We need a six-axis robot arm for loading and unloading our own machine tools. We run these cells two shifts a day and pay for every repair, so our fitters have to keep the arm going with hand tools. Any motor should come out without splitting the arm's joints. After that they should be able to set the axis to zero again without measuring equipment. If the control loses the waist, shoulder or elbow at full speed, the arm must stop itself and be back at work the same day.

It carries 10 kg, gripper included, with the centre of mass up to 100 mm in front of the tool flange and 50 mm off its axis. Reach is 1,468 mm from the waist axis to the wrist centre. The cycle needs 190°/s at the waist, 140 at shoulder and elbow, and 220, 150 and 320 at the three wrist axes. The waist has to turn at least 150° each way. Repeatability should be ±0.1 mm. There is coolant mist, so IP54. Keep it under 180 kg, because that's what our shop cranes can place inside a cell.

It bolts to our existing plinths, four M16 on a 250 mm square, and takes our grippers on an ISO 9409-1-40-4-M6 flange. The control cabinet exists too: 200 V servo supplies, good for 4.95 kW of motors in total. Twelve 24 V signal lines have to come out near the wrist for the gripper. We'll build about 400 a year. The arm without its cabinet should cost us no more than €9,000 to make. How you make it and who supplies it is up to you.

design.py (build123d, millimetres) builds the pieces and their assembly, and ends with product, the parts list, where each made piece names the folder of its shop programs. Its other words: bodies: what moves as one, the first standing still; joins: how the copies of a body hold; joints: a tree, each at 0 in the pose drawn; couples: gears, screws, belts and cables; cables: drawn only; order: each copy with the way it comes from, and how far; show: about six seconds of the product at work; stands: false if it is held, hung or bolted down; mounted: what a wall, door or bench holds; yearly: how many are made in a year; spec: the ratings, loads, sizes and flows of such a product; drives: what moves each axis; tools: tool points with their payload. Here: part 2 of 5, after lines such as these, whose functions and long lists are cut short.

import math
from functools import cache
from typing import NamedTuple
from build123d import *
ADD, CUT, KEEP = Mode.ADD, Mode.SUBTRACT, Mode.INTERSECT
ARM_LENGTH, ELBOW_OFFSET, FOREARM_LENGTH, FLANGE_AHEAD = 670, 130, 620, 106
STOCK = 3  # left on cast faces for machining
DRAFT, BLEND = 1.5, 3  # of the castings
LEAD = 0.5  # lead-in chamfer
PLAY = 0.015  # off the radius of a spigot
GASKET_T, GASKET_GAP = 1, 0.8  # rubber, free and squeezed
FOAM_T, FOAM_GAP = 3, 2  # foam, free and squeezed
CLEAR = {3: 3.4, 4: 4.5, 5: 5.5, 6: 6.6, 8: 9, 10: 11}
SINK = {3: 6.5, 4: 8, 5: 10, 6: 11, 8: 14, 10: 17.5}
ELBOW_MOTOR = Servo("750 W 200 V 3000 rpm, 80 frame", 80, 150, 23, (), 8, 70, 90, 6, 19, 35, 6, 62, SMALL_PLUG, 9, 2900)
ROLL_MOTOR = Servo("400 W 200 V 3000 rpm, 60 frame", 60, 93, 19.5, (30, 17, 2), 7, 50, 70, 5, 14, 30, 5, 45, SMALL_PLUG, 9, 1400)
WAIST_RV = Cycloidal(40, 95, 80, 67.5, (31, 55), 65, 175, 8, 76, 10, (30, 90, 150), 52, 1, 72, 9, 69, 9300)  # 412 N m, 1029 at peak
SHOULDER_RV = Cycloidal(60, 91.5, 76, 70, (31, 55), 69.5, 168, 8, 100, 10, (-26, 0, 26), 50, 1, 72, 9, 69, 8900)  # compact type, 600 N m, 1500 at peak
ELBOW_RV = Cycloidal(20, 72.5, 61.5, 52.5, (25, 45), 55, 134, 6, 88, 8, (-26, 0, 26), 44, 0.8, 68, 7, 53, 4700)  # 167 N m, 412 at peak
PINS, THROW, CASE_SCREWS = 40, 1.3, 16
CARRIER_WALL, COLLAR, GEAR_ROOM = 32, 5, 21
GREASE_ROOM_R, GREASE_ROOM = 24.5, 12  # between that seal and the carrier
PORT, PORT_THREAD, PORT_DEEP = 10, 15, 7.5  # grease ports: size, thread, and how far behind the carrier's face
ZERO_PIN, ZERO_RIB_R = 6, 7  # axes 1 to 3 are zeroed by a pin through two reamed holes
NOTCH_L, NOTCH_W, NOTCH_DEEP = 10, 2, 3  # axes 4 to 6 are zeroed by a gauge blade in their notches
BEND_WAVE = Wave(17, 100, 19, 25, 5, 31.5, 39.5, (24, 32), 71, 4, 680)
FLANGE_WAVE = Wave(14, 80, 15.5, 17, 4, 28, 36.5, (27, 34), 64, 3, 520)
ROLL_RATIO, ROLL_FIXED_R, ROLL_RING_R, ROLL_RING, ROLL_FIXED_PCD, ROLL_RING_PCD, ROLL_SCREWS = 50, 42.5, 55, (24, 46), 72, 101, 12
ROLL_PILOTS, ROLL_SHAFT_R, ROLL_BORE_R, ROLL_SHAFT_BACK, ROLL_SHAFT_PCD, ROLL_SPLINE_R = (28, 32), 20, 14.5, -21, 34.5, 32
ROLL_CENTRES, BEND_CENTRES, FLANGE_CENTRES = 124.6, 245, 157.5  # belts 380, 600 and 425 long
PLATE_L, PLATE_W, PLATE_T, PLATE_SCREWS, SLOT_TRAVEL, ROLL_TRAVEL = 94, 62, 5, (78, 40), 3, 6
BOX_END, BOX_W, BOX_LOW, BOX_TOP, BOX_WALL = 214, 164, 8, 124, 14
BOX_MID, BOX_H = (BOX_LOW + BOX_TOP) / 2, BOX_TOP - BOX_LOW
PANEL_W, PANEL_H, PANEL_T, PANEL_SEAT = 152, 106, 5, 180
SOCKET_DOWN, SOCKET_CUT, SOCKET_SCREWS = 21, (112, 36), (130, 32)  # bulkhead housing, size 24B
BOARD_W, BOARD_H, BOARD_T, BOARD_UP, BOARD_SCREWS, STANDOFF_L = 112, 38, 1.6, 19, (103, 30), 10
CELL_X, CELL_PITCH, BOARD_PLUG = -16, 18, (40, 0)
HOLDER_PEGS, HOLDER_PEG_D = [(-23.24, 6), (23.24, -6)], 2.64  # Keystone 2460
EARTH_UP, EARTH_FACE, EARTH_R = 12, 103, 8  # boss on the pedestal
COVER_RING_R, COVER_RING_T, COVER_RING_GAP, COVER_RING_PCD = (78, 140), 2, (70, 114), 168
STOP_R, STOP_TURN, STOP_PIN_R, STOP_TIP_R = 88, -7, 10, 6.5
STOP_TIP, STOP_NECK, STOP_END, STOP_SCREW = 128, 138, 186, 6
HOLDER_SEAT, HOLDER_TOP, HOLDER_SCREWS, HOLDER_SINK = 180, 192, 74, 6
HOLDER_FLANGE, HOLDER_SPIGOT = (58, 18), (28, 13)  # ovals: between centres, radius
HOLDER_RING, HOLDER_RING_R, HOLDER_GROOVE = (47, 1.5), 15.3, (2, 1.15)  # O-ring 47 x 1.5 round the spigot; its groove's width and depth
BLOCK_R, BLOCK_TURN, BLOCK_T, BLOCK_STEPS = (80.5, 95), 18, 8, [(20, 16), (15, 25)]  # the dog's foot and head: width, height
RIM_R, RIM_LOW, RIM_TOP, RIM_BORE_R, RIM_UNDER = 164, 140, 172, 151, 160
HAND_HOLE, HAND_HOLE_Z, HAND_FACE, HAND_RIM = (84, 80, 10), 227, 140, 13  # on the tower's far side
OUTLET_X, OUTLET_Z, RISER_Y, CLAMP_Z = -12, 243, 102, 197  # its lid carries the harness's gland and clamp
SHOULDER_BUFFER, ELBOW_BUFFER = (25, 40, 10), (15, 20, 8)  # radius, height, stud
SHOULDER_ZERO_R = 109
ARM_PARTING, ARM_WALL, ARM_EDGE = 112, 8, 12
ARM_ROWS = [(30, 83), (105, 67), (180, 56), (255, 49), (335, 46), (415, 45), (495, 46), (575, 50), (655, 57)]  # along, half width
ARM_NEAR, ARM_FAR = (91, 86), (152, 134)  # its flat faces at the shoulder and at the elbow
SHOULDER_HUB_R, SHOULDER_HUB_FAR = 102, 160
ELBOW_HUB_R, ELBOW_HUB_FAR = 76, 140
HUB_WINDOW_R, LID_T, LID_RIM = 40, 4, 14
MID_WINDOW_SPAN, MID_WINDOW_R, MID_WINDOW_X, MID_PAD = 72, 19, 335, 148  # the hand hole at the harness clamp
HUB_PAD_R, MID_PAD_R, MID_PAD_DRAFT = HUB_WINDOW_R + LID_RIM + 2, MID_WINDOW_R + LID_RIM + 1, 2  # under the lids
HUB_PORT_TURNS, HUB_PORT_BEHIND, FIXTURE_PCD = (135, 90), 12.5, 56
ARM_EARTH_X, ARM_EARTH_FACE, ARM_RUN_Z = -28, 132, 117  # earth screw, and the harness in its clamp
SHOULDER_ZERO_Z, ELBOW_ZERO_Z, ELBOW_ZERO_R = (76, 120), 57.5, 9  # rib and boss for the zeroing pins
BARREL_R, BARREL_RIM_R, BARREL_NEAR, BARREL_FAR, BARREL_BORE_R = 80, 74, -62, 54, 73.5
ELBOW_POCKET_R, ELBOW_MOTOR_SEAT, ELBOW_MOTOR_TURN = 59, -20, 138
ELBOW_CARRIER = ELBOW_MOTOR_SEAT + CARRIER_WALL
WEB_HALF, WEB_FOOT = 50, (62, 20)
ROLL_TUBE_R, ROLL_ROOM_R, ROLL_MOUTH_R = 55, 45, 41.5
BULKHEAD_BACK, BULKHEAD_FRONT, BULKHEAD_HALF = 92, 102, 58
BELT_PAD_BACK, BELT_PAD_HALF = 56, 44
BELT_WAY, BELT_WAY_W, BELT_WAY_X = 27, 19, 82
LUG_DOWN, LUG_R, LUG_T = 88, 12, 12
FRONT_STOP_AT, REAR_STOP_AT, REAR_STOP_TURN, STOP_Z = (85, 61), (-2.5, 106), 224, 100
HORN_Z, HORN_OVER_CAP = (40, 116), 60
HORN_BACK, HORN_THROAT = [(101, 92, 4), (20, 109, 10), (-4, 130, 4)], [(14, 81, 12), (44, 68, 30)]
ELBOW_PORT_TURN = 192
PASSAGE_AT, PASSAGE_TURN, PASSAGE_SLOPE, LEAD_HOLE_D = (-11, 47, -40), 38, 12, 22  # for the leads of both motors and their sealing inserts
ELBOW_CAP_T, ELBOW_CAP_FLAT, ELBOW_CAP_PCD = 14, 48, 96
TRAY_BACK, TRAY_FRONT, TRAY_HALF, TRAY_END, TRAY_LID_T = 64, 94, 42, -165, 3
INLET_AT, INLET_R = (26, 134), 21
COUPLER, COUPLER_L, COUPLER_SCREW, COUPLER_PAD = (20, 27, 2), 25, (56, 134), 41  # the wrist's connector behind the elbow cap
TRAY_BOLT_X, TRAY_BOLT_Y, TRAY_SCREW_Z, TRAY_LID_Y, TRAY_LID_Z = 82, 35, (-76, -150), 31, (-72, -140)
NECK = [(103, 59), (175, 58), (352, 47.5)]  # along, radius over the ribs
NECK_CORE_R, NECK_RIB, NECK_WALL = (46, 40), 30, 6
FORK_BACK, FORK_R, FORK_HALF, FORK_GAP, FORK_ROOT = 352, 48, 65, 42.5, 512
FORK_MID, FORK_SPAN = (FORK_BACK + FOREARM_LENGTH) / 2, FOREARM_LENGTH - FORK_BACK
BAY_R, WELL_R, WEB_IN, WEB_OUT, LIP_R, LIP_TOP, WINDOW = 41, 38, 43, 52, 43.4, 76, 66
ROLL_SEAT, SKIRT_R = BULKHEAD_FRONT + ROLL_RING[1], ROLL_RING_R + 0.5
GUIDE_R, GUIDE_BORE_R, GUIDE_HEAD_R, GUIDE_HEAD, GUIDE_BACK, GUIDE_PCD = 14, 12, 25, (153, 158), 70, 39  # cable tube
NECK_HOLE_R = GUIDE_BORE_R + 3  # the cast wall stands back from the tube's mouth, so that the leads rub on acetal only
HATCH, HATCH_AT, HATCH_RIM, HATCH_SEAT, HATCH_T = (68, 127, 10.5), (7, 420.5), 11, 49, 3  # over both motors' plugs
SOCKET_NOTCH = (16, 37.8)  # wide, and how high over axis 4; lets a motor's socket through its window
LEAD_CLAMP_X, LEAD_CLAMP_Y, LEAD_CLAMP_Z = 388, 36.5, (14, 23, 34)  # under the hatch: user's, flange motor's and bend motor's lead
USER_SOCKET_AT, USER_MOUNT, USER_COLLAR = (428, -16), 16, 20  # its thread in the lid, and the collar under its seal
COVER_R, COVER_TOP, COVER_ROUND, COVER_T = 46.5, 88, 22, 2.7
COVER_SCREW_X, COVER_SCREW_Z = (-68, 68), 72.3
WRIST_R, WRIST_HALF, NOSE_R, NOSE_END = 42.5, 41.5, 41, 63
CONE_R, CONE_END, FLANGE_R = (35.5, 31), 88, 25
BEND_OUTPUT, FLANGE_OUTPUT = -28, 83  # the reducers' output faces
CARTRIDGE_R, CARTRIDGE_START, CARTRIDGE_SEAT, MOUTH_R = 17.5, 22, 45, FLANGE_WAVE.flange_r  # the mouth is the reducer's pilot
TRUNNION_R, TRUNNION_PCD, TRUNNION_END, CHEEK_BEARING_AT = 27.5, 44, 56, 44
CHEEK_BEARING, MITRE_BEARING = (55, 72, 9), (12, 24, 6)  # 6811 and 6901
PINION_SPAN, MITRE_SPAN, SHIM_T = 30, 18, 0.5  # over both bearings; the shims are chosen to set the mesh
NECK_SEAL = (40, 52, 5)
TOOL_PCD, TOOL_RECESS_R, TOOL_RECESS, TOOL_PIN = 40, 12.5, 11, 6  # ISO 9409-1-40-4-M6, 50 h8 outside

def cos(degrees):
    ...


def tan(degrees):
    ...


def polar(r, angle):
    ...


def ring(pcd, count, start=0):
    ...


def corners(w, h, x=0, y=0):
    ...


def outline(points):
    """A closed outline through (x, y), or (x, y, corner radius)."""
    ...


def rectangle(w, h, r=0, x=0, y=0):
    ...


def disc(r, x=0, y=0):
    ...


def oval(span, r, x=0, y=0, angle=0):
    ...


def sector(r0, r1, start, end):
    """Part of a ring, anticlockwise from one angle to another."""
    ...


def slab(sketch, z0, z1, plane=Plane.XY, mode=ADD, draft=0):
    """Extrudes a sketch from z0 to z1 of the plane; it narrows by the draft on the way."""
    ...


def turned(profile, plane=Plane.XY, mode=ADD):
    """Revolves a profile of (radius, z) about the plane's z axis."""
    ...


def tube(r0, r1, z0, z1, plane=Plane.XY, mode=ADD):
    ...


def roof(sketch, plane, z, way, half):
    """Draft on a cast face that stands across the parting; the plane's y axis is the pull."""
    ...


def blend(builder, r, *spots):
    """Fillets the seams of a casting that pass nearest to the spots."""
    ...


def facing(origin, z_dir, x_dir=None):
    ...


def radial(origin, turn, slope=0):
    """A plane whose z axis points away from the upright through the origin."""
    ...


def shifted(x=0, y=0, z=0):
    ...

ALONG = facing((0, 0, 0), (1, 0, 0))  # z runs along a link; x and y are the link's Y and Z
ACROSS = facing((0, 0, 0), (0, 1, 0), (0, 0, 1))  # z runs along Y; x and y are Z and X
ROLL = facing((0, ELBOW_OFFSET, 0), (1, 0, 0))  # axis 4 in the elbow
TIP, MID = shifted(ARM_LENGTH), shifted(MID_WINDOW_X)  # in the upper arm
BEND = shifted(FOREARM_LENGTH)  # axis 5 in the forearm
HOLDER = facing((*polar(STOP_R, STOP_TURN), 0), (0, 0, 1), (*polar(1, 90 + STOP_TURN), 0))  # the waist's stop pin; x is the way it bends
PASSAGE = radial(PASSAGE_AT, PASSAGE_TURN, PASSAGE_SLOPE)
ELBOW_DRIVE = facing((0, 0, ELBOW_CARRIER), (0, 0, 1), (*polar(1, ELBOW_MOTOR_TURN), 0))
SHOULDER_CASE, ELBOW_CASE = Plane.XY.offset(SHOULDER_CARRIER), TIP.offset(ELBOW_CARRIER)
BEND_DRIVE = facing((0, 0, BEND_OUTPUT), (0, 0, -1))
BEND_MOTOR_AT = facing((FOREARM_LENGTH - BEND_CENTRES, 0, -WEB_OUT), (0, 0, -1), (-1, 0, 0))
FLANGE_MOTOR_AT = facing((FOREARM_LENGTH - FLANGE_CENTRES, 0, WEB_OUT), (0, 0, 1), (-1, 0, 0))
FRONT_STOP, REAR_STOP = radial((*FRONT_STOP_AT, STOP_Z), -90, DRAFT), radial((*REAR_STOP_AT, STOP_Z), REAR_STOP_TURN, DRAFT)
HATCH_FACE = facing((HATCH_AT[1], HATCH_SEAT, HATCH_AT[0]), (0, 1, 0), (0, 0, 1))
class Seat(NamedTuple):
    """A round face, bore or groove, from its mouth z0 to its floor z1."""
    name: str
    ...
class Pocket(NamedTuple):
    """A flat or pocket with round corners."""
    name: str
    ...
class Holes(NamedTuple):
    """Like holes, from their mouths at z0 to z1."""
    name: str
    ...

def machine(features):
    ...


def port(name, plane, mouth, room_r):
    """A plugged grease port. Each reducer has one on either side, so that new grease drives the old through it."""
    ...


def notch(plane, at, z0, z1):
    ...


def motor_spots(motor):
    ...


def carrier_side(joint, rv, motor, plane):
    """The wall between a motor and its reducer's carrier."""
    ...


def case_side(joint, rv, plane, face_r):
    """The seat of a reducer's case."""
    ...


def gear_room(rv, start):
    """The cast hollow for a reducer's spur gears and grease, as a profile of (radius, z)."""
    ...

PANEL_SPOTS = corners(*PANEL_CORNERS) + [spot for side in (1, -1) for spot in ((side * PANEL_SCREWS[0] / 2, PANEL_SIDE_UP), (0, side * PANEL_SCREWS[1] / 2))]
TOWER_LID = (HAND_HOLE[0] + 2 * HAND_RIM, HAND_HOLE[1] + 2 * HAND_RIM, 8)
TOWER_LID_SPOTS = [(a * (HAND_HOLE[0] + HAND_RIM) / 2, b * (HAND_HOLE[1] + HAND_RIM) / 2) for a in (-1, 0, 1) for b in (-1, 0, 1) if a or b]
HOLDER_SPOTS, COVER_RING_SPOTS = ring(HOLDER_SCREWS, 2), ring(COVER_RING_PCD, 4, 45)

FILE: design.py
def make_cover_ring():
    """Closes the turntable's hollows over the harness loop, and is open where the harness rises."""
    with BuildPart() as cover:
        slab(sector(*COVER_RING_R, COVER_RING_GAP[1], COVER_RING_GAP[0] + 360), 0, COVER_RING_T)
        fillet(cover.edges().filter_by(Axis.Z), 6)
        wide, deep = HOLDER_SPIGOT[0] + 2 * HOLDER_SPIGOT[1] + 4, 2 * HOLDER_SPIGOT[1] + 22
        slab(rectangle(wide, deep, HOLDER_SPIGOT[1], 0, 9), 0, COVER_RING_T, HOLDER, CUT)  # lets the bent stop pin out
        with Locations(*COVER_RING_SPOTS):
            Hole(CLEAR[4] / 2)
    return cover.part


STOP_PIN = [(STOP_TIP_R - LEAD, STOP_TIP), (STOP_TIP_R, STOP_TIP + LEAD), (STOP_TIP_R, STOP_NECK), (STOP_PIN_R - PLAY, STOP_NECK + 4), (STOP_PIN_R - PLAY, STOP_END - 1),
            (STOP_PIN_R - PLAY - 1, STOP_END)]
STOP_PIN_JIG = [Holes("draw screw", Plane.XY, [(0, 0)], STOP_SCREW, STOP_END, STOP_END - 12, "tapped")]
HOLDER_CUTS = [
    Seat("pin's seat", Plane.XY, STOP_PIN_R, RIM_UNDER, STOP_END, lead=LEAD),
    Holes("draw screw", Plane.XY, [(0, 0)], CLEAR[STOP_SCREW], HOLDER_TOP, STOP_END),
    Holes("screws", Plane.XY, HOLDER_SPOTS, CLEAR[8], HOLDER_TOP, HOLDER_SEAT, sink=(SINK[8], HOLDER_SINK)),
]
BLOCK_SPOTS = [polar(WAIST_RV.case_pcd / 2, side * 180 / CASE_SCREWS) for side in (1, -1)]
BLOCK_CUTS = [Holes("screws", Plane.XY, BLOCK_SPOTS, CLEAR[WAIST_RV.case_screw], BLOCK_T, 0)]


def make_stop_pin():
    with BuildPart() as pin:
        turned([(0, STOP_TIP), *STOP_PIN, (0, STOP_END)])
        machine(STOP_PIN_JIG)
    return pin.part


def holder_spigot():
    return oval(HOLDER_SPIGOT[0], HOLDER_SPIGOT[1] - 3 * PLAY)


def make_stop_holder():
    """The pin is drawn up into it from below, and is driven out through the screw's hole when it is bent."""
    with BuildPart() as holder:
        slab(oval(*HOLDER_FLANGE), HOLDER_SEAT, HOLDER_TOP)
        slab(holder_spigot(), RIM_UNDER, HOLDER_SEAT)
        wide, deep = HOLDER_GROOVE
        slab(oval(HOLDER_SPIGOT[0], HOLDER_RING_R + wide / 2) - oval(HOLDER_SPIGOT[0], HOLDER_RING_R - wide / 2), HOLDER_SEAT, HOLDER_SEAT + deep, mode=CUT)
        machine(HOLDER_CUTS)
    return holder.part


def block_plan():
    with BuildSketch(mode=Mode.PRIVATE) as plan:
        Circle(BLOCK_R[1])
        Circle(BLOCK_R[0], mode=CUT)
        add(outline([(0, 0), *[polar(2 * BLOCK_R[1], side * BLOCK_TURN) for side in (1, -1)]]), mode=KEEP)
    return plan.sketch


def make_stop_block():
    """Stands on the waist reducer's flange, under two of its screws."""
    with BuildPart() as block:
        slab(block_plan(), 0, BLOCK_T)
        for wide, high in BLOCK_STEPS:
            slab(block_plan() & rectangle(BLOCK_R[1], wide, 0, STOP_R), BLOCK_T, high)
        machine(BLOCK_CUTS)
    return block.part


# ================================================================ upper arm
HUBS = [("shoulder", Plane.XY, SHOULDER_RV, SHOULDER_CASE, SHOULDER_HUB_R, SHOULDER_HUB_FAR), ("elbow", TIP, ELBOW_RV, ELBOW_CASE, ELBOW_HUB_R, ELBOW_HUB_FAR)]
HUB_WINDOWS = [(Plane.XY, SHOULDER_HUB_FAR), (TIP, ELBOW_HUB_FAR)]
HUB_LID_SPOTS = ring(2 * HUB_WINDOW_R + LID_RIM, 6, 30)
ARM_LID_SPOTS = ring(MID_WINDOW_SPAN + 2 * MID_WINDOW_R + LID_RIM, 2) + corners(2 * MID_WINDOW_SPAN / 3, 2 * MID_WINDOW_R + LID_RIM)


def arm_beam(wall=0):
    """The waisted beam, widest at its parting and drafted to both flat faces."""
    sections = []
    for x, half in ARM_ROWS:
        share = (x - ARM_ROWS[0][0]) / (ARM_ROWS[-1][0] - ARM_ROWS[0][0])
        near, far = (a + (b - a) * share for a, b in (ARM_NEAR, ARM_FAR))
        side = [(half - wall - (ARM_PARTING - near) * tan(2), near + wall, ARM_EDGE - wall), (half - wall, ARM_PARTING), (half - wall - (far - ARM_PARTING) * tan(2), far - wall, ARM_EDGE - wall)]
        sections.append(ALONG.offset(x) * outline(side + [(-p[0], *p[1:]) for p in side[::-1]]))
    return Solid.make_loft([s.face().outer_wire() for s in sections])


@cache
def upper_arm_form():
    with BuildPart() as form:
        add(arm_beam())
        for _, plane, rv, case, r, far in HUBS:
            seat, waist = case.origin.Z + rv.flange[1] - STOCK, ARM_PARTING + 0.5
            turned([(0, seat), (r, seat), (r + (waist - seat) * tan(DRAFT), waist), (r, far - 2, 12), (HUB_PAD_R + 1, far - 2), (HUB_PAD_R, far + STOCK), (0, far + STOCK)], plane)
            turned(gear_room(rv, rv.flange[1] - STOCK), case, CUT)
        slab(oval(MID_WINDOW_SPAN, MID_PAD_R), ARM_FAR[1], MID_PAD + STOCK, MID, draft=MID_PAD_DRAFT)
        blend(form, 2 * BLEND, (*polar(SHOULDER_HUB_R, 18), ARM_NEAR[0]))
        blend(form, 5, (ARM_LENGTH - ELBOW_HUB_R, 0, ARM_NEAR[1]))
        blend(form, BLEND, (MID_WINDOW_X - MID_WINDOW_SPAN / 2 - MID_PAD_R, 0, sum(ARM_FAR) / 2))
        for end in SHOULDER_ZERO_Z:  # rib and boss for the zeroing pins
            slab(oval(12, ZERO_RIB_R, 6 - SHOULDER_ZERO_R), ARM_PARTING, end, draft=1.1)
        slab(oval(14, ELBOW_ZERO_R, ARM_LENGTH - LUG_DOWN + 7), ARM_NEAR[1] + 3, ELBOW_ZERO_Z, draft=DRAFT)
    return form.part


@cache
def upper_arm_room():
    """The harness way through the beam and behind both gear rooms."""
    with BuildPart() as room:
        add(arm_beam(ARM_WALL))
        for _, plane, rv, case, r, far in HUBS:
            lid = case.origin.Z + rv.length + GEAR_ROOM + ARM_WALL
            turned([(0, 0), (r - 2, 0), (r - 2, lid, 10), (0, lid)], plane, CUT)
            turned([(0, lid - 0.5), (r - 9, lid - 0.5, 6), (r - 9, far - 10, 6), (0, far - 10)], plane)
        for plane, far in HUB_WINDOWS:
            tube(0, HUB_WINDOW_R, ARM_PARTING + 10, far + STOCK, plane)
        slab(oval(MID_WINDOW_SPAN, MID_WINDOW_R), ARM_PARTING + 10, MID_PAD + STOCK, MID)
        tube(0, EARTH_R, ARM_PARTING, ARM_EARTH_FACE + STOCK, shifted(ARM_EARTH_X), CUT)
    return room.part


HUB_PORTS = [port(joint, radial(case.origin + Vector(0, 0, rv.length + HUB_PORT_BEHIND), turn), r + 1, rv.room_r) for (joint, _, rv, case, r, _), turn in zip(HUBS, HUB_PORT_TURNS)]
UPPER_ARM_CUTS = [
    *[f for joint, _, rv, case, r, _ in HUBS for f in case_side(joint, rv, case, r + 3)],
    *HUB_PORTS,
    *[Holes("plugged fixture holes", case, ring(FIXTURE_PCD, 2, 90), PORT, rv.length + GEAR_ROOM + ARM_WALL - 0.5, rv.length + GEAR_ROOM, "tapped through") for _, _, rv, case, _, _ in HUBS],
    Holes("shoulder zeroing pin", Plane.XY, [(-SHOULDER_ZERO_R, 0)], ZERO_PIN, *SHOULDER_ZERO_Z, "reamed"),
    Holes("elbow zeroing pin", TIP, [(-LUG_DOWN, 0)], ZERO_PIN, ELBOW_ZERO_Z, ELBOW_ZERO_Z + 2 * ZERO_PIN, "reamed"),
    Seat("earth face", shifted(ARM_EARTH_X), EARTH_R + 1, ARM_EARTH_FACE + STOCK, ARM_EARTH_FACE),
    Holes("earth screw", Plane.XY, [(ARM_EARTH_X, 0)], 5, ARM_EARTH_FACE, ARM_EARTH_FACE - 11, "tapped"),
    *[Seat("hub lid face", plane, HUB_WINDOW_R + LID_RIM + 5, far + STOCK, far, HUB_WINDOW_R) for plane, far in HUB_WINDOWS],
    *[Holes("hub lid screws", plane, HUB_LID_SPOTS, 5, far, far - 15, "tapped through") for plane, far in HUB_WINDOWS],
    Pocket("arm lid face", MID, MID_WINDOW_SPAN + 2 * (MID_WINDOW_R + LID_RIM + 3), 2 * (MID_WINDOW_R + LID_RIM + 3), 1, MID_PAD + STOCK, MID_PAD),
    Holes("arm lid screws", MID, ARM_LID_SPOTS, 5, MID_PAD, MID_PAD - 17, "tapped through"),
]


def make_upper_arm():
    with BuildPart() as arm:
        add(upper_arm_form())
        add(upper_arm_room(), mode=CUT)
        machine(UPPER_ARM_CUTS)
    return arm.part


# ================================================================ elbow housing
def drafted(sketch, half):
    """A block that narrows both ways from the parting at z = 0."""
    slab(sketch, 0, -half, draft=DRAFT)
    slab(sketch, 0, half, draft=DRAFT)


def zeroing_lug():
    with BuildPart(mode=Mode.PRIVATE) as lug:
        for part in (disc(LUG_R, 0, -LUG_DOWN), outline([(-LUG_R + 1, -LUG_DOWN - 2), (4, -LUG_DOWN - 6), (46, -60), (-LUG_R - 4, -70)])):
            slab(part, BARREL_FAR - LUG_T, BARREL_FAR, draft=DRAFT)
    return lug.part


def stop_horn():
    """Its rear end stands over the elbow cap."""
    half, down = ELBOW_BUFFER[0] + 1, (HORN_Z[0] - STOP_Z) / cos(DRAFT)
    front, rear = ([tuple(face.from_local_coords((side * half, down)))[:2] for side in (-1, 1)] for face in (FRONT_STOP, REAR_STOP))
    with BuildPart(mode=Mode.PRIVATE) as horn:
        slab(outline([(*front[0], 20), (*front[1], 4), *HORN_BACK, (*rear[0], 4), (*rear[1], 10), *HORN_THROAT]), *HORN_Z, draft=DRAFT)
        slab(rectangle(2 * half, 4 * half, 0, 1 - half, REAR_STOP_AT[1]), HORN_Z[0], HORN_OVER_CAP, mode=CUT)
    return horn.part


def bulkhead_outline():
    half, lean = BULKHEAD_HALF + 1, BULKHEAD_HALF * tan(DRAFT)
    side = [(half - lean, -BULKHEAD_HALF, 14), (half, 0), (half - lean, BULKHEAD_HALF, 14)]
    return outline(side + [(-p[0], *p[1:]) for p in side[::-1]])


def belt_pad():
    return rectangle(BULKHEAD_FRONT - BELT_PAD_BACK, 2 * BELT_PAD_HALF + 3, 4, (BULKHEAD_FRONT + BELT_PAD_BACK) / 2, ELBOW_OFFSET)


@cache
def elbow_form():
    with BuildPart() as form:
        turned([(0, BARREL_NEAR), (BARREL_RIM_R, BARREL_NEAR, 4), (BARREL_R, 0), (BARREL_R - 1.1, BARREL_FAR), (0, BARREL_FAR)])
        low, high = ELBOW_OFFSET - BULKHEAD_HALF + 1, ELBOW_OFFSET - 15
        drafted(outline([(1, 0), WEB_FOOT, (BULKHEAD_FRONT - 1, low), (BULKHEAD_FRONT - 1, high), (1, high)]), WEB_HALF)
        tube(0, ROLL_TUBE_R, -STOCK, BULKHEAD_BACK + 2, ROLL)
        slab(bulkhead_outline(), BULKHEAD_BACK, BULKHEAD_FRONT + STOCK, ROLL)
        add(roof(bulkhead_outline(), ROLL, BULKHEAD_BACK, -1, BULKHEAD_HALF))
        slab(belt_pad(), 0, -BULKHEAD_HALF - STOCK, draft=DRAFT)
        add(zeroing_lug())
        slab(disc(INLET_R + 1, *INLET_AT), 0, BULKHEAD_HALF + STOCK, draft=DRAFT)
        seams = [(*polar(BARREL_R, 57), side * WEB_HALF) for side in (1, -1)] + [(INLET_AT[0], INLET_AT[1] + INLET_R, 48)]
        seams += [(BULKHEAD_BACK, ELBOW_OFFSET + 30, 46), (BELT_PAD_BACK, ELBOW_OFFSET + 12, -54), (30, ELBOW_OFFSET - 23, -WEB_HALF), (8, -BARREL_R, BARREL_FAR - LUG_T)]
        for seam in seams:
            blend(form, BLEND, seam)
        add(stop_horn())
        slab(disc(9, *COUPLER_SCREW), 0, BULKHEAD_HALF + STOCK, draft=DRAFT)  # boss for the connector's screw
        seat, floor = ELBOW_MOTOR_SEAT - STOCK, ELBOW_CARRIER + COLLAR + STOCK
        turned([(0, BARREL_NEAR), (ELBOW_POCKET_R - STOCK + 1, BARREL_NEAR), (ELBOW_POCKET_R - STOCK, seat, 3), (0, seat)], mode=CUT)
        turned([(0, floor), (BARREL_BORE_R - STOCK, floor, 3), (BARREL_BORE_R - STOCK + 1, BARREL_FAR), (0, BARREL_FAR)], mode=CUT)
    return form.part


@cache
def elbow_room():
    """The belt and harness room behind the bulkhead, which reaches down into the web."""
    mouth, hole = ROLL_MOUTH_R - STOCK, ROLL_PILOTS[0] - STOCK
    with BuildPart() as room:
        slab(outline([(14, ELBOW_OFFSET - 20), (14, 60), (58, 40), (BULKHEAD_BACK - 4, 80, 6), (BULKHEAD_BACK - 4, ELBOW_OFFSET - 20)]), 8 - WEB_HALF, WEB_HALF - 14)
        tube(0, BARREL_R + 2, -WEB_HALF, WEB_HALF, mode=CUT)
        turned([(0, -STOCK), (mouth, -STOCK), (mouth, 15), (ROLL_ROOM_R, 15, 4), (ROLL_ROOM_R, BULKHEAD_BACK, 4), (hole, BULKHEAD_BACK), (hole, BULKHEAD_FRONT + STOCK), (0, BULKHEAD_FRONT + STOCK)], ROLL)
        slab(rectangle(16, 18, 3, *COUPLER_SCREW), COUPLER_PAD, ROLL_ROOM_R + 1, mode=CUT)  # pad for the wrist's connector
    return room.part


TRAY_BOLTS = [(TRAY_BOLT_X, ELBOW_OFFSET + side * TRAY_BOLT_Y) for side in (1, -1)]
ROLL_FIXED_SPOTS, ROLL_RING_SPOTS = (ring(pcd, ROLL_SCREWS, 180 / ROLL_SCREWS) for pcd in (ROLL_FIXED_PCD, ROLL_RING_PCD))
ELBOW_PORT = port("elbow", radial((0, 0, ELBOW_CARRIER - PORT_DEEP), ELBOW_PORT_TURN), BARREL_R, GREASE_ROOM_R)

ELBOW_CUTS = [
    Seat("motor pocket", Plane.XY, ELBOW_POCKET_R, BARREL_NEAR, ELBOW_MOTOR_SEAT, lead=1),
    Seat("shroud", Plane.XY, BARREL_BORE_R, BARREL_FAR, ELBOW_CARRIER + COLLAR),
    *carrier_side("elbow", ELBOW_RV, ELBOW_MOTOR, ELBOW_DRIVE),
    Holes("zeroing pin", Plane.XY, [(0, -LUG_DOWN)], ZERO_PIN, BARREL_FAR, BARREL_FAR - LUG_T - 1, "reamed"),
    Pocket("belt housing face", Plane.XY, 112, 2 * BELT_PAD_HALF + 6, 3, -BULKHEAD_HALF - STOCK, -BULKHEAD_HALF, (60, ELBOW_OFFSET)),
    Pocket("belt way", Plane.XY, BELT_WAY_W, 2 * BELT_WAY, 6, -BULKHEAD_HALF, -30, (BELT_WAY_X, ELBOW_OFFSET)),
    Holes("belt housing bolts", Plane.XY, TRAY_BOLTS, 6, -BULKHEAD_HALF, 14 - BULKHEAD_HALF, "tapped"),
    Seat("inlet face", shifted(*INLET_AT), INLET_R, BULKHEAD_HALF + STOCK, BULKHEAD_HALF),
    Holes("connector's screw", Plane.XY, [COUPLER_SCREW], CLEAR[5], BULKHEAD_HALF + STOCK, COUPLER_PAD, sink=(SINK[5], STOCK)),
    Pocket("bulkhead face", ROLL, 2 * BULKHEAD_HALF + 10, 2 * BULKHEAD_HALF + 10, 12, BULKHEAD_FRONT + STOCK, BULKHEAD_FRONT),
    notch(ROLL, (BULKHEAD_HALF + 2, 0), BULKHEAD_FRONT, BULKHEAD_FRONT - NOTCH_DEEP),
    Seat("roll reducer pilot", ROLL, ROLL_PILOTS[0], BULKHEAD_FRONT, BULKHEAD_BACK - 1, ROLL_PILOTS[0] - STOCK, LEAD),
    Pocket("cap face", ROLL, 2 * ELBOW_CAP_FLAT + 22, 2 * HORN_OVER_CAP - 2, 10, -STOCK, 0, (10, 0)),
    Seat("cap pilot", ROLL, ROLL_MOUTH_R, 0, 16, ROLL_MOUTH_R - STOCK, LEAD),
    Holes("cap screws", ROLL, ring(ELBOW_CAP_PCD, 4, 45), 4, 0, 9, "tapped"),
    Holes("roll reducer screws", ROLL, ROLL_FIXED_SPOTS, CLEAR[4], BULKHEAD_BACK, BULKHEAD_FRONT, sink=(SINK[4], 2)),
]
ELBOW_JIG = [
    Holes("front buffer", FRONT_STOP, [(0, 0)], ELBOW_BUFFER[2], 0, -16, "tapped"),
    Holes("rear buffer", REAR_STOP, [(0, 0)], ELBOW_BUFFER[2], 0, -20, "tapped through"),
    ELBOW_PORT,
    Holes("inlet gland", Plane.XY, [INLET_AT], 32, BULKHEAD_HALF, 35, "tapped through"),
    Holes("elbow motor's lead", PASSAGE, [(0, 0)], LEAD_HOLE_D, 60, -6),  # drilled through the bulkhead's bore
    Holes("roll motor's lead", Plane.XY, [INLET_AT], LEAD_HOLE_D, -ROLL_TUBE_R, -35),  # behind that motor
]


def make_elbow_housing():
    with BuildPart() as housing:
        add(elbow_form())
        add(elbow_room(), mode=CUT)
        machine(ELBOW_CUTS + ELBOW_JIG)
    return housing.part


# ================================================================ forearm
HATCH_LID = (HATCH[0] + 2 * HATCH_RIM, HATCH[1] + 2 * HATCH_RIM, 8)
HATCH_SPOTS = [(a * (HATCH[0] + HATCH_RIM) / 2, b * (HATCH[1] + HATCH_RIM) / 6) for a in (1, -1) for b in (-3, -1, 1, 3)] + ring(HATCH[1] + HATCH_RIM, 2, 90)
LEAD_CLAMP_SPOT, USER_SPOT = (LEAD_CLAMP_Z[1] - HATCH_AT[0], LEAD_CLAMP_X - HATCH_AT[1]), (USER_SOCKET_AT[1] - HATCH_AT[0], USER_SOCKET_AT[0] - HATCH_AT[1])


@cache
def forearm_form():
    (start, root_r), (flute, flute_r), (end, end_r) = NECK
    with BuildPart() as form:
        turned([(0, start - STOCK), (root_r, start - STOCK), (flute_r, flute), (end_r, end), (0, end)], ALONG)
        with BuildPart(mode=Mode.PRIVATE) as flutes:
            turned([(NECK_CORE_R[0], flute + 3, 5), (NECK_CORE_R[1], end), (root_r + 5, end), (root_r + 5, flute - 2)], ALONG)
            slab(rectangle(4 * root_r, NECK_RIB), start, end, ALONG, CUT)
            wide, narrow = NECK_RIB / 2 + 3, NECK_RIB / 2 - 1
            slab(outline([(wide, 0), (narrow, 70), (-narrow, 70), (-wide, 0), (-narrow, -70), (narrow, -70)]), start, end, ALONG, CUT)
        add(flutes.part, mode=CUT)
        drafted(oval(FORK_SPAN, FORK_R + 1.5, FORK_MID), FORK_HALF + 1.5)
        blend(form, BLEND, *[(FORK_BACK - 39, *spot) for spot in ring(2 * NECK_CORE_R[1] + 3, 4, 45)])
        blend(form, BLEND, *[(FORK_BACK - FORK_R, 0, side * 50) for side in (1, -1)])
        wide, long, _ = HATCH_LID
        for side in (1, -1):  # the hatch's frame
            slab(rectangle(long + 4, 20, 3, HATCH_AT[1], HATCH_SEAT + STOCK - 8.5), 0, HATCH_AT[0] + side * (wide / 2 + 1), draft=DRAFT)
        for side in (1, -1):  # the lips, and the wells for the belts
            slab(oval(FORK_SPAN, LIP_R + STOCK + 0.5, FORK_MID), side * FORK_HALF, side * (LIP_TOP + STOCK), draft=1.1)
            slab(oval(FORK_SPAN, WELL_R - STOCK + 1, FORK_MID), side * (LIP_TOP + STOCK), side * (WEB_OUT + STOCK), mode=CUT, draft=2)
    return form.part


@cache
def fork_gap():
    with BuildPart() as gap:
        slab(rectangle(2 * (FORK_GAP - STOCK), 200, 9, 0, FORK_ROOT + STOCK + 100), -FORK_R - 20, FORK_R + 20, ACROSS)
    return gap.part


def motor_windows():
    with BuildSketch(mode=Mode.PRIVATE) as windows:
        for x in (BEND_MOTOR_AT.origin.X, FLANGE_MOTOR_AT.origin.X):
            add(rectangle(WINDOW, WINDOW - 1, 3, x))
            add(rectangle(SOCKET_NOTCH[0], SOCKET_NOTCH[1], 2, x, SOCKET_NOTCH[1] / 2))
    return windows.sketch


@cache
def forearm_room():
    """The reducer's room in the root, the hollow neck, and the motor bay with its windows."""
    start, bore, seat, hole = NECK[0][0] - STOCK, SKIRT_R - STOCK, ROLL_SEAT - STOCK, NECK_HOLE_R
    with BuildPart() as room:
        wide, narrow = (r - NECK_WALL for r in NECK_CORE_R)
        turned([(0, start), (bore, start), (bore, seat, 3), (hole, seat), (hole, ROLL_SEAT + 18, 2), (wide, ROLL_SEAT + 18, 6), (narrow, FORK_BACK), (0, FORK_BACK)], ALONG)
        back, front = FORK_BACK - BAY_R, FORK_ROOT - 9
        slab(outline([(back, -BAY_R, BAY_R - 1), (front, -BAY_R, 5), (front, BAY_R, 5), (back, BAY_R, BAY_R - 1)]), -WEB_IN, WEB_IN)
        slab(motor_windows(), -WEB_OUT - STOCK, WEB_OUT + STOCK)
    return room.part


def lip_relief():
    """What is milled away round the lip that holds a cover."""
    with BuildSketch(mode=Mode.PRIVATE) as relief:
        add(oval(FORK_SPAN, FORK_R + 2, FORK_MID))
        add(oval(FORK_SPAN, LIP_R, FORK_MID), mode=CUT)
    return relief.sketch


BEND_CASE = facing((FOREARM_LENGTH, 0, BEND_OUTPUT), (0, 0, -1))
COVER_SPOTS = [(side * COVER_SCREW_Z, FORK_MID + x) for side in (1, -1) for x in COVER_SCREW_X]
FOREARM_CUTS = [
    *[Pocket("lip top", Plane.XY, FORK_SPAN + 2 * FORK_R + 4, 2 * FORK_R + 4, FORK_R + 2, side * (LIP_TOP + STOCK), side * LIP_TOP, (FORK_MID, 0)) for side in (1, -1)],
    *[Pocket("belt well", Plane.XY, FORK_SPAN + 2 * WELL_R, 2 * WELL_R, WELL_R, side * LIP_TOP, side * WEB_OUT, (FORK_MID, 0)) for side in (1, -1)],
    *[Holes("motor plate screws", plane, corners(*PLATE_SCREWS), 4, 0, WEB_IN - WEB_OUT, "tapped through") for plane in (BEND_MOTOR_AT, FLANGE_MOTOR_AT)],
    Seat("bend reducer room", BEND, BEND_WAVE.flange_r + 0.5, -LIP_TOP, -WEB_OUT, WELL_R - 1),
    Seat("bend reducer pilot", BEND, BEND_WAVE.body_r, -WEB_OUT, STOCK + 1 - FORK_GAP, lead=LEAD),
    Holes("bend reducer screws", BEND_CASE, ring(BEND_WAVE.case_pcd, 8, 22.5), 4, BEND_WAVE.flange[0], BEND_OUTPUT + FORK_GAP - STOCK, "tapped through"),
    # G7, with no shoulder: the outer ring slides to where the reducer puts the wrist, and medium retaining compound then keeps it from creeping
    Seat("cheek bearing seat", BEND, CHEEK_BEARING[1] / 2 + PLAY, WEB_OUT, FORK_GAP - STOCK - 1, lead=LEAD),
    *[Pocket("fork gap", ACROSS, 2 * FORK_GAP, 180, 11, side * (FORK_R + 2), -side * 0.5, (0, FORK_ROOT + 90)) for side in (1, -1)],
    *[Holes("cover screws", ACROSS, COVER_SPOTS, 3, side * LIP_R, side * WELL_R, "tapped through") for side in (1, -1)],
    Pocket("hatch's face", HATCH_FACE, HATCH_LID[0] + 12, HATCH_LID[1] + 12, HATCH[2], STOCK + 1.5, 0),
    Pocket("hatch", HATCH_FACE, *HATCH, 0, BAY_R - HATCH_SEAT - 1),
    Holes("hatch screws", HATCH_FACE, HATCH_SPOTS[:4], 3, 0, -8, "tapped"),
    Holes("hatch screws", HATCH_FACE, HATCH_SPOTS[4:], 3, 0, BAY_R - HATCH_SEAT, "tapped through"),
    notch(ACROSS, (FORK_GAP + NOTCH_DEEP - NOTCH_L / 2, FOREARM_LENGTH), FORK_R + 2, WRIST_R - 1.5),
    notch(ALONG, (NECK[0][1] - 2, 0), NECK[0][0], NECK[0][0] + NOTCH_DEEP),
    Seat("root face", ALONG, NECK[0][1] + 2, NECK[0][0] - STOCK, NECK[0][0], SKIRT_R - STOCK),
    Seat("roll reducer room", ALONG, SKIRT_R, NECK[0][0], ROLL_SEAT, NECK_HOLE_R, LEAD),
    Seat("roll reducer pilot", ALONG, ROLL_PILOTS[1], ROLL_SEAT, GUIDE_HEAD[0], NECK_HOLE_R, LEAD),
    Seat("cable tube seat", ALONG, GUIDE_HEAD_R, *GUIDE_HEAD, NECK_HOLE_R, LEAD),
    Holes("cable tube screws", ALONG, ring(GUIDE_PCD, 3), 3, GUIDE_HEAD[1], ROLL_SEAT + 18, "tapped through"),
    Holes("roll reducer screws", ALONG, ROLL_RING_SPOTS, 4, ROLL_SEAT, ROLL_SEAT + 10, "tapped"),
]


def make_forearm():
    with BuildPart() as forearm:
        add(forearm_form())
        add([forearm_room(), fork_gap()], mode=CUT)
        for side in (1, -1):
            slab(lip_relief(), side * FORK_HALF, side * (LIP_TOP + STOCK), mode=CUT)
        machine(FOREARM_CUTS)
    return forearm.part


# ================================================================ wrist housing
@cache
def wrist_form():
    """Two crossed barrels."""
    with BuildPart() as form:
        tube(0, WRIST_R, -WRIST_HALF - STOCK, WRIST_HALF + STOCK)
        tube(0, NOSE_R, 0, NOSE_END + STOCK, ALONG)
        fillet(form.edges(Select.NEW), BLEND)
    return form.part


@cache
def wrist_room():
    """The crossed cores of the mitre gears' room and of the mouth."""
    r, mouth, seat = CARTRIDGE_R - STOCK, MOUTH_R - STOCK, CARTRIDGE_SEAT + STOCK
    with BuildPart() as room:
        turned([(0, STOCK - CARTRIDGE_START), (r, STOCK - CARTRIDGE_START, 3), (r, WRIST_HALF + 2 * STOCK), (0, WRIST_HALF + 2 * STOCK)])
        turned([(0, 0), (r - 0.5, 0), (r - 0.5, seat), (mouth, seat, 3), (mouth, NOSE_END + 2 * STOCK), (0, NOSE_END + 2 * STOCK)], ALONG)
    return room.part


WRIST_CUTS = [
    *[Seat("side face", Plane.XY, WRIST_R + 2, side * (WRIST_HALF + STOCK), side * WRIST_HALF) for side in (1, -1)],
    Seat("trunnion bore", Plane.XY, CARTRIDGE_R, WRIST_HALF, -CARTRIDGE_START, lead=LEAD),
    Holes("trunnion screws", Plane.XY, ring(TRUNNION_PCD, 6, 30), 4, WRIST_HALF, WRIST_HALF - 12, "tapped"),
    Seat("bend reducer room", BEND_DRIVE, BEND_WAVE.body_r + 1.5, WRIST_HALF + BEND_OUTPUT, 1.5, lead=LEAD),
    Seat("bend output pilot", BEND_DRIVE, BEND_WAVE.output_r, 1.5, 0, lead=0.3),
    Holes("bend output screws", BEND_DRIVE, ring(BEND_WAVE.output_pcd, 6, 30), CLEAR[5], 0, BEND_OUTPUT + CARTRIDGE_START),
    Seat("nose face", ALONG, NOSE_R + 2, NOSE_END + STOCK, NOSE_END, MOUTH_R - STOCK),
    Seat("mouth", ALONG, MOUTH_R, NOSE_END, CARTRIDGE_SEAT, CARTRIDGE_R - STOCK - 0.5, LEAD),
    Seat("cartridge bore", ALONG, CARTRIDGE_R, CARTRIDGE_SEAT, 2, CARTRIDGE_R - STOCK - 0.5, LEAD),
    Holes("flange reducer screws", ALONG, ring(FLANGE_WAVE.case_pcd, 8, 22.5), 3, CARTRIDGE_SEAT, CARTRIDGE_SEAT - 6.5, "tapped"),
    notch(facing((0, 0, 0), (0, 0, 1), (0, 1, 0)), (WRIST_R - 1, 0), WRIST_HALF, WRIST_HALF - NOTCH_DEEP),
    notch(ALONG, (NOSE_R - 2, 0), NOSE_END, NOSE_END - NOTCH_DEEP),  # the gauge stands in the tool flange's pin hole
]
NOSE_SCREWS = [facing((NOSE_END - 3.5, 0, 0), (0, *polar(1, angle))) for angle in (45, 135)]
WRIST_JIG = [
    Holes("grease plug", ALONG, [(0, 0)], 6, -WRIST_R, -CARTRIDGE_R + 1, "tapped through"),
    *[Holes("nose set screw", plane, [(0, 0)], 3, NOSE_R, MOUTH_R - 1, "tapped through") for plane in NOSE_SCREWS],
]


def make_wrist_housing():
    with BuildPart() as housing:
        add(wrist_form())
        add(wrist_room(), mode=CUT)
        machine(WRIST_CUTS + WRIST_JIG)
    return housing.part


# ================================================================ covers and plates
def pillow(inset, low):
    """The oval cover's form, with an elliptical edge."""
    flat = COVER_R - COVER_ROUND
    with BuildSketch(mode=Mode.PRIVATE) as half:
        with BuildLine():
            edge = EllipticalCenterArc((flat, LIP_TOP), COVER_ROUND - inset, COVER_TOP - LIP_TOP - inset, 0, arc_size=90)
            Polyline(edge @ 1, (0, COVER_TOP - inset), (0, low), (COVER_R - inset + (LIP_TOP - low) * tan(2), low), edge @ 0)
        make_face()
    with BuildPart(mode=Mode.PRIVATE) as form:
        for side in (1, -1):
            end = Plane((side * FORK_SPAN / 2, 0, 0), (0, -side, 0), (-side, 0, 0))
            extrude(end * half.sketch, FORK_SPAN)
            revolve(end * half.sketch, Axis(end.origin, (0, 0, 1)), 180)
    return form.part


COVER_RIM = FORK_HALF + FOAM_GAP
COVER_SKIRT = COVER_R + (LIP_TOP - COVER_SCREW_Z) * tan(2)
COUNTERSINK = 6.9


def countersunk(plane, deep):
    """A hole for a countersunk M3 screw, along the plane's z axis."""
    r, sink = CLEAR[3] / 2, COUNTERSINK / 2
    turned([(0, -1), (sink + 1, -1), (r, sink - r), (r, deep), (0, deep)], plane, CUT)


def make_oval_cover():
    with BuildPart() as cover:
        add(pillow(0, COVER_RIM))
        add(pillow(COVER_T, COVER_RIM), mode=CUT)
        for x in COVER_SCREW_X:  # countersunk holes in the skirt
            for side in (1, -1):
                countersunk(facing((x, side * COVER_SKIRT, COVER_SCREW_Z), (0, -side, 0)), COVER_T + 2)
    return cover.part


def make_cover_gasket():
    with BuildPart() as gasket:
        slab(oval(FORK_SPAN, FORK_R - 1), 0, FOAM_T)
        slab(oval(FORK_SPAN, LIP_R + 0.1), 0, FOAM_T, mode=CUT)
    return gasket.part


def lid(plan, spots, thickness, opening):
    with BuildPart() as plate:
        slab(plan, 0, thickness)
        slab(opening, 0, thickness, mode=CUT)
        with Locations(*spots):
            Hole(CLEAR[5] / 2)
    return plate.part


def make_hub_lid():
    return lid(disc(HUB_WINDOW_R + LID_RIM), HUB_LID_SPOTS, LID_T, disc(16))  # tapped for the harness gland


def make_hub_gasket():
    return lid(disc(HUB_WINDOW_R + LID_RIM), HUB_LID_SPOTS, GASKET_T, disc(HUB_WINDOW_R))


def make_arm_lid():
    return lid(oval(MID_WINDOW_SPAN, MID_WINDOW_R + LID_RIM), ARM_LID_SPOTS, LID_T, disc(CLEAR[5] / 2))  # holds a harness clamp


def make_arm_gasket():
    return lid(oval(MID_WINDOW_SPAN, MID_WINDOW_R + LID_RIM), ARM_LID_SPOTS, GASKET_T, oval(MID_WINDOW_SPAN, MID_WINDOW_R))


def make_tower_lid():
    """Tapped for the harness gland; it draws the harness clamp out with it."""
    return lid(rectangle(*TOWER_LID), [*TOWER_LID_SPOTS, (0, HAND_HOLE_Z - CLAMP_Z)], LID_T, disc(16, 0, HAND_HOLE_Z - OUTLET_Z))


def make_tower_gasket():
    return lid(rectangle(*TOWER_LID), TOWER_LID_SPOTS, GASKET_T, rectangle(*HAND_HOLE))


def make_hatch_lid():
    """Holds the clamp of the wrist's leads and the user's socket."""
    with BuildPart() as plate:
        slab(rectangle(*HATCH_LID), 0, HATCH_T)
        for spot, d in ((LEAD_CLAMP_SPOT, CLEAR[5]), (USER_SPOT, USER_MOUNT + 0.2)):
            with Locations(spot):
                Hole(d / 2)
        for spot in HATCH_SPOTS:
            countersunk(facing((*spot, HATCH_T), (0, 0, -1)), HATCH_T)
    return plate.part


def make_hatch_gasket():
    with BuildPart() as gasket:
        slab(rectangle(*HATCH_LID), 0, GASKET_T)
        slab(rectangle(*HATCH), 0, GASKET_T, mode=CUT)
        with Locations(*HATCH_SPOTS):
            Hole(CLEAR[3] / 2)
    return gasket.part


SOCKET_SPOTS = corners(*SOCKET_SCREWS, 0, -SOCKET_DOWN)
BOARD_SPOTS = corners(*BOARD_SCREWS, 0, BOARD_UP)
STANDOFF_D = 4.2


def make_connector_panel():
    with BuildPart() as panel:
        slab(rectangle(PANEL_W, PANEL_H, 8), 0, PANEL_T)
        slab(rectangle(*SOCKET_CUT, 2, 0, -SOCKET_DOWN), 0, PANEL_T, mode=CUT)
        for spots, d in ((PANEL_SPOTS, CLEAR[4]), (SOCKET_SPOTS, 4), (BOARD_SPOTS, STANDOFF_D)):
            with Locations(*spots):
                Hole(d / 2)
    return panel.part


PANEL_OPENING = (BOX_W - 2 * BOX_WALL - 6, BOX_H - 2 * BOX_WALL - 2, 6)


def make_panel_gasket():
    with BuildPart() as gasket:
        slab(rectangle(PANEL_W, PANEL_H, 8), 0, GASKET_T)
        slab(rectangle(*PANEL_OPENING), 0, GASKET_T, mode=CUT)
        with Locations(*PANEL_SPOTS):
            Hole(CLEAR[4] / 2)
    return gasket.part


def make_battery_board():
    with BuildPart() as board:
        slab(rectangle(BOARD_W, BOARD_H, 2), 0, BOARD_T)
        with Locations(*corners(*BOARD_SCREWS)):
            Hole(1.6)
        with Locations(*[(CELL_X + x, side * CELL_PITCH / 2 + y) for side in (1, -1) for x, y in HOLDER_PEGS]):
            Hole(HOLDER_PEG_D / 2)
    return board.part


def motor_plate(blank, slots, slide):
    """A servo of frame 60 is screwed to it; the slots tension the belt."""
    with BuildPart() as plate:
        slab(blank, 0, PLATE_T)
        Hole(ROLL_MOTOR.pilot / 2 + 0.1)
        with Locations(*motor_spots(ROLL_MOTOR)):
            Hole(ROLL_MOTOR.screw / 2)
        for spot in slots:
            slab(oval(slide, CLEAR[4] / 2, *spot), 0, PLATE_T, mode=CUT)
    return plate.part


def make_wrist_motor_plate():
    return motor_plate(rectangle(PLATE_L, PLATE_W, 10), corners(*PLATE_SCREWS), SLOT_TRAVEL)


ROLL_PLATE_SLOTS = [(z + ROLL_CENTRES, side * TRAY_BOLT_Y) for side in (1, -1) for z in TRAY_SCREW_Z]
ROLL_PLATE_EDGE = -BULKHEAD_HALF - ROLL_TRAVEL / 2 - 1
ROLL_PLATE = (ROLL_PLATE_EDGE - TRAY_END, 2 * TRAY_HALF, 3, ROLL_CENTRES + (TRAY_END + ROLL_PLATE_EDGE) / 2)


def make_roll_motor_plate():
    return motor_plate(rectangle(*ROLL_PLATE), ROLL_PLATE_SLOTS, ROLL_TRAVEL)


TRAY_LONG, TRAY_BOLT_GRIP, TRAY_WELL = -TRAY_END - BULKHEAD_HALF, 88, (-68, -152)
TRAY_BOLT_SPOTS = [(TRAY_BOLT_X, side * TRAY_BOLT_Y) for side in (1, -1)]
TRAY_CUTS = [
    Pocket("belt well", ALONG, 2 * BELT_WAY, TRAY_WELL[0] - TRAY_WELL[1], 9, TRAY_BACK, TRAY_FRONT + LEAD, (0, sum(TRAY_WELL) / 2)),
    Pocket("belt way", Plane.XY, BELT_WAY_W, 2 * BELT_WAY, 6, -BULKHEAD_HALF, TRAY_WELL[0] - 10, (BELT_WAY_X, 0)),
    Pocket("relief for the motor screws", ALONG, 2 * BELT_WAY + 4, 2 * BELT_WAY + 6, 5, TRAY_BACK, TRAY_BACK + 1.5, (0, -ROLL_CENTRES)),
    Holes("plate screws", ALONG, [(side * TRAY_BOLT_Y, z) for side in (1, -1) for z in TRAY_SCREW_Z], 4, TRAY_BACK, TRAY_BACK + 8, "tapped"),
    Holes("bolt heads", Plane.XY, TRAY_BOLT_SPOTS, CLEAR[6], TRAY_END, TRAY_END + 56, sink=(SINK[6], TRAY_LONG - TRAY_BOLT_GRIP)),
    Holes("bolt shanks", Plane.XY, TRAY_BOLT_SPOTS, CLEAR[6], -BULKHEAD_HALF, TRAY_END + 54),
]
TRAY_LID_SPOTS = [(side * TRAY_LID_Y, z) for side in (1, -1) for z in TRAY_LID_Z]
TRAY_JIG = [Holes("lid screws", ALONG, TRAY_LID_SPOTS, 3, TRAY_FRONT, TRAY_FRONT - 6.5, "tapped")]


def make_belt_housing():
    with BuildPart() as tray:
        side = [(-TRAY_HALF, -BULKHEAD_HALF), (TRAY_HALF, -BULKHEAD_HALF), (TRAY_HALF, TRAY_END, 3), (-TRAY_HALF, TRAY_END, 3)]
        slab(outline(side), TRAY_BACK, TRAY_FRONT, ALONG)
        machine(TRAY_CUTS + TRAY_JIG)
    return tray.part


def make_belt_lid():
    """Comes off to lay the belt on its pulley and to measure its tension."""
    with BuildPart() as plate:
        slab(rectangle(2 * TRAY_HALF, TRAY_LONG - 1, 3, 0, TRAY_END + (TRAY_LONG - 1) / 2), 0, TRAY_LID_T)
        for spot in TRAY_LID_SPOTS:
            countersunk(facing((*spot, TRAY_LID_T), (0, 0, -1)), TRAY_LID_T)
    return plate.part


# ================================================================ turned pieces; the profiles are (radius, z)
CAP_SPIGOT, CAP_HOLLOW, CAP_HOLLOW_R = 4, 9, 37.5
CAP_OUTSIDE = [(ROLL_TUBE_R - 2, -ELBOW_CAP_T), (ROLL_TUBE_R, 2 - ELBOW_CAP_T), (ROLL_TUBE_R, 0)]
CAP_SPIGOT_PROFILE = [(ROLL_MOUTH_R - PLAY, 0), (ROLL_MOUTH_R - PLAY, CAP_SPIGOT - LEAD), (ROLL_MOUTH_R - LEAD, CAP_SPIGOT)]
ELBOW_CAP_CUTS = [Holes("screws", Plane.XY, ring(ELBOW_CAP_PCD, 4, 45), CLEAR[4], -ELBOW_CAP_T, 0, sink=(SINK[4], 5))]


def make_elbow_cap():
    with BuildPart() as cap:
        turned([(0, -ELBOW_CAP_T), *CAP_OUTSIDE, *CAP_SPIGOT_PROFILE, (CAP_HOLLOW_R, CAP_SPIGOT), (CAP_HOLLOW_R, -CAP_HOLLOW), (0, -CAP_HOLLOW)])
        slab(rectangle(20, 2 * ROLL_TUBE_R, 0, -ELBOW_CAP_FLAT - 10), -ELBOW_CAP_T, 0, mode=CUT)  # flat that clears the barrel
        machine(ELBOW_CAP_CUTS)
    return cap.part


FLANGE_CASE_FRONT = FLANGE_OUTPUT - FLANGE_WAVE.flange[0]
NOSE_OUTSIDE = [(CONE_R[1] - LEAD, CONE_END), (CONE_R[1], CONE_END - LEAD), (CONE_R[0], NOSE_END), (MOUTH_R - 2 * PLAY, NOSE_END), (MOUTH_R - 2 * PLAY, FLANGE_CASE_FRONT + 1), (MOUTH_R - 0.3, FLANGE_CASE_FRONT)]
NOSE_INSIDE = [(35, FLANGE_CASE_FRONT), (35, FLANGE_CASE_FRONT + 4), (FLANGE_WAVE.body_r + 0.6, FLANGE_CASE_FRONT + 4), (FLANGE_WAVE.body_r + 0.6, FLANGE_OUTPUT - 2), (23, FLANGE_OUTPUT - 2)]
NOSE_SEAL = [(23, CONE_END - NECK_SEAL[2]), (NECK_SEAL[1] / 2, CONE_END - NECK_SEAL[2]), (NECK_SEAL[1] / 2, CONE_END - LEAD), (NECK_SEAL[1] / 2 + LEAD, CONE_END)]


def make_nose_cap():
    with BuildPart() as cap:
        turned(NOSE_OUTSIDE + NOSE_INSIDE + NOSE_SEAL)
    return cap.part


TOOL_FLANGE_CUTS = [
    Holes("tool screws", Plane.XY, ring(TOOL_PCD, 4, 45), 6, FLANGE_AHEAD, FLANGE_AHEAD - 10, "tapped"),
    Holes("tool pin", Plane.XY, [(TOOL_PCD / 2, 0)], TOOL_PIN, FLANGE_AHEAD, FLANGE_AHEAD - 7, "reamed"),
    Holes("output screws", Plane.XY, ring(FLANGE_WAVE.output_pcd, 6), CLEAR[4], FLANGE_AHEAD - TOOL_RECESS, FLANGE_OUTPUT),
]
TOOL_NECK_R, TOOL_BACK, TOOL_RIM = NECK_SEAL[0] / 2, FLANGE_OUTPUT - 2, CONE_END + 1
TOOL_PILOT = [(FLANGE_WAVE.output_r, FLANGE_OUTPUT), (FLANGE_WAVE.output_r, TOOL_BACK + 0.3), (FLANGE_WAVE.output_r + 0.3, TOOL_BACK)]
TOOL_OUTSIDE = [(TOOL_NECK_R - 0.6, TOOL_BACK), (TOOL_NECK_R, TOOL_BACK + 1.5), (TOOL_NECK_R, TOOL_RIM), (FLANGE_R - LEAD, TOOL_RIM), (FLANGE_R, TOOL_RIM + LEAD), (FLANGE_R, FLANGE_AHEAD - LEAD), (FLANGE_R - LEAD, FLANGE_AHEAD)]
TOOL_RECESS_PROFILE = [(TOOL_RECESS_R + LEAD, FLANGE_AHEAD), (TOOL_RECESS_R, FLANGE_AHEAD - LEAD), (TOOL_RECESS_R, FLANGE_AHEAD - TOOL_RECESS)]


def make_tool_flange():
    with BuildPart() as flange:
        turned([(0, FLANGE_OUTPUT), *TOOL_PILOT, *TOOL_OUTSIDE, *TOOL_RECESS_PROFILE, (0, FLANGE_AHEAD - TOOL_RECESS)])
        machine(TOOL_FLANGE_CUTS)
    return flange.part


def bearing_bores(start, span, end):
    """Seats for two mitre bearings with a land between them, from the far end back."""
    r, width = MITRE_BEARING[1] / 2, MITRE_BEARING[2]
    return [(r + LEAD, end), (r, end - LEAD), (r, start + span - width), (r - 1.5, start + span - width), (r - 1.5, start + width), (r, start + width), (r, start + 0.3), (r + 0.3, start)]


CARTRIDGE_END = FLANGE_OUTPUT - FLANGE_WAVE.flange[1]
SPIGOT = [(CARTRIDGE_R - 0.8, CARTRIDGE_START), (CARTRIDGE_R - PLAY, CARTRIDGE_START + 0.8)]
CARTRIDGE_OUTSIDE = [*SPIGOT, (CARTRIDGE_R - PLAY, CARTRIDGE_SEAT), (MOUTH_R - 1, CARTRIDGE_SEAT), (MOUTH_R - LEAD, CARTRIDGE_SEAT + LEAD), (MOUTH_R - LEAD, CARTRIDGE_END)]
CARTRIDGE_CUTS = [Holes("screws", Plane.XY, ring(FLANGE_WAVE.case_pcd, 8, 22.5), CLEAR[3], CARTRIDGE_END, CARTRIDGE_SEAT)]


def make_mitre_cartridge():
    with BuildPart() as cartridge:
        turned(CARTRIDGE_OUTSIDE + bearing_bores(CARTRIDGE_START, MITRE_SPAN, CARTRIDGE_END))
        machine(CARTRIDGE_CUTS)
    return cartridge.part


TRUNNION_SHOULDER, TRUNNION_GRIP = CHEEK_BEARING_AT + CHEEK_BEARING[2], 10
TRUNNION_SEAT_R = TRUNNION_R + 0.005  # k5
TRUNNION_OUTSIDE = [*SPIGOT, (CARTRIDGE_R - PLAY, WRIST_HALF), (TRUNNION_R - 0.8, WRIST_HALF), (TRUNNION_SEAT_R, WRIST_HALF + 0.8), (TRUNNION_SEAT_R, TRUNNION_SHOULDER),
                    (TRUNNION_R + 2, TRUNNION_SHOULDER), (TRUNNION_R + 2, TRUNNION_END - LEAD), (TRUNNION_R + 2 - LEAD, TRUNNION_END)]
TRUNNION_CUTS = [
    Holes("screws", Plane.XY, ring(TRUNNION_PCD, 6, 30), CLEAR[4], TRUNNION_END, WRIST_HALF, sink=(SINK[4], TRUNNION_END - WRIST_HALF - TRUNNION_GRIP)),
    Holes("jacking threads", Plane.XY, ring(TRUNNION_PCD, 2), 4, TRUNNION_END, WRIST_HALF, "tapped through"),
]


def make_trunnion():
    with BuildPart() as trunnion:
        turned(TRUNNION_OUTSIDE + bearing_bores(CARTRIDGE_START, PINION_SPAN, TRUNNION_END))
        machine(TRUNNION_CUTS)
    return trunnion.part


GUIDE_OUTSIDE = [(GUIDE_R - LEAD, GUIDE_BACK), (GUIDE_R, GUIDE_BACK + LEAD), (GUIDE_R, GUIDE_HEAD[0]), (GUIDE_HEAD_R - 0.03, GUIDE_HEAD[0]), (GUIDE_HEAD_R - 0.03, GUIDE_HEAD[1] - LEAD), (GUIDE_HEAD_R - LEAD, GUIDE_HEAD[1])]

GUIDE_INSIDE = [(GUIDE_BORE_R + 1.5, GUIDE_HEAD[1]), (GUIDE_BORE_R, GUIDE_HEAD[1] - 1.5), (GUIDE_BORE_R, GUIDE_BACK + 3), (GUIDE_BORE_R + 0.3, GUIDE_BACK + 1), (GUIDE_BORE_R + 1, GUIDE_BACK)]


def make_cable_tube():
    with BuildPart() as guide:  # slippery, with flared mouths; keeps the leads off the fast hollow shaft
        turned(GUIDE_OUTSIDE + GUIDE_INSIDE)
        for spot in ring(GUIDE_PCD, 3):
            countersunk(shifted(*spot, GUIDE_HEAD[0]), GUIDE_HEAD[1] - GUIDE_HEAD[0])
    return guide.part
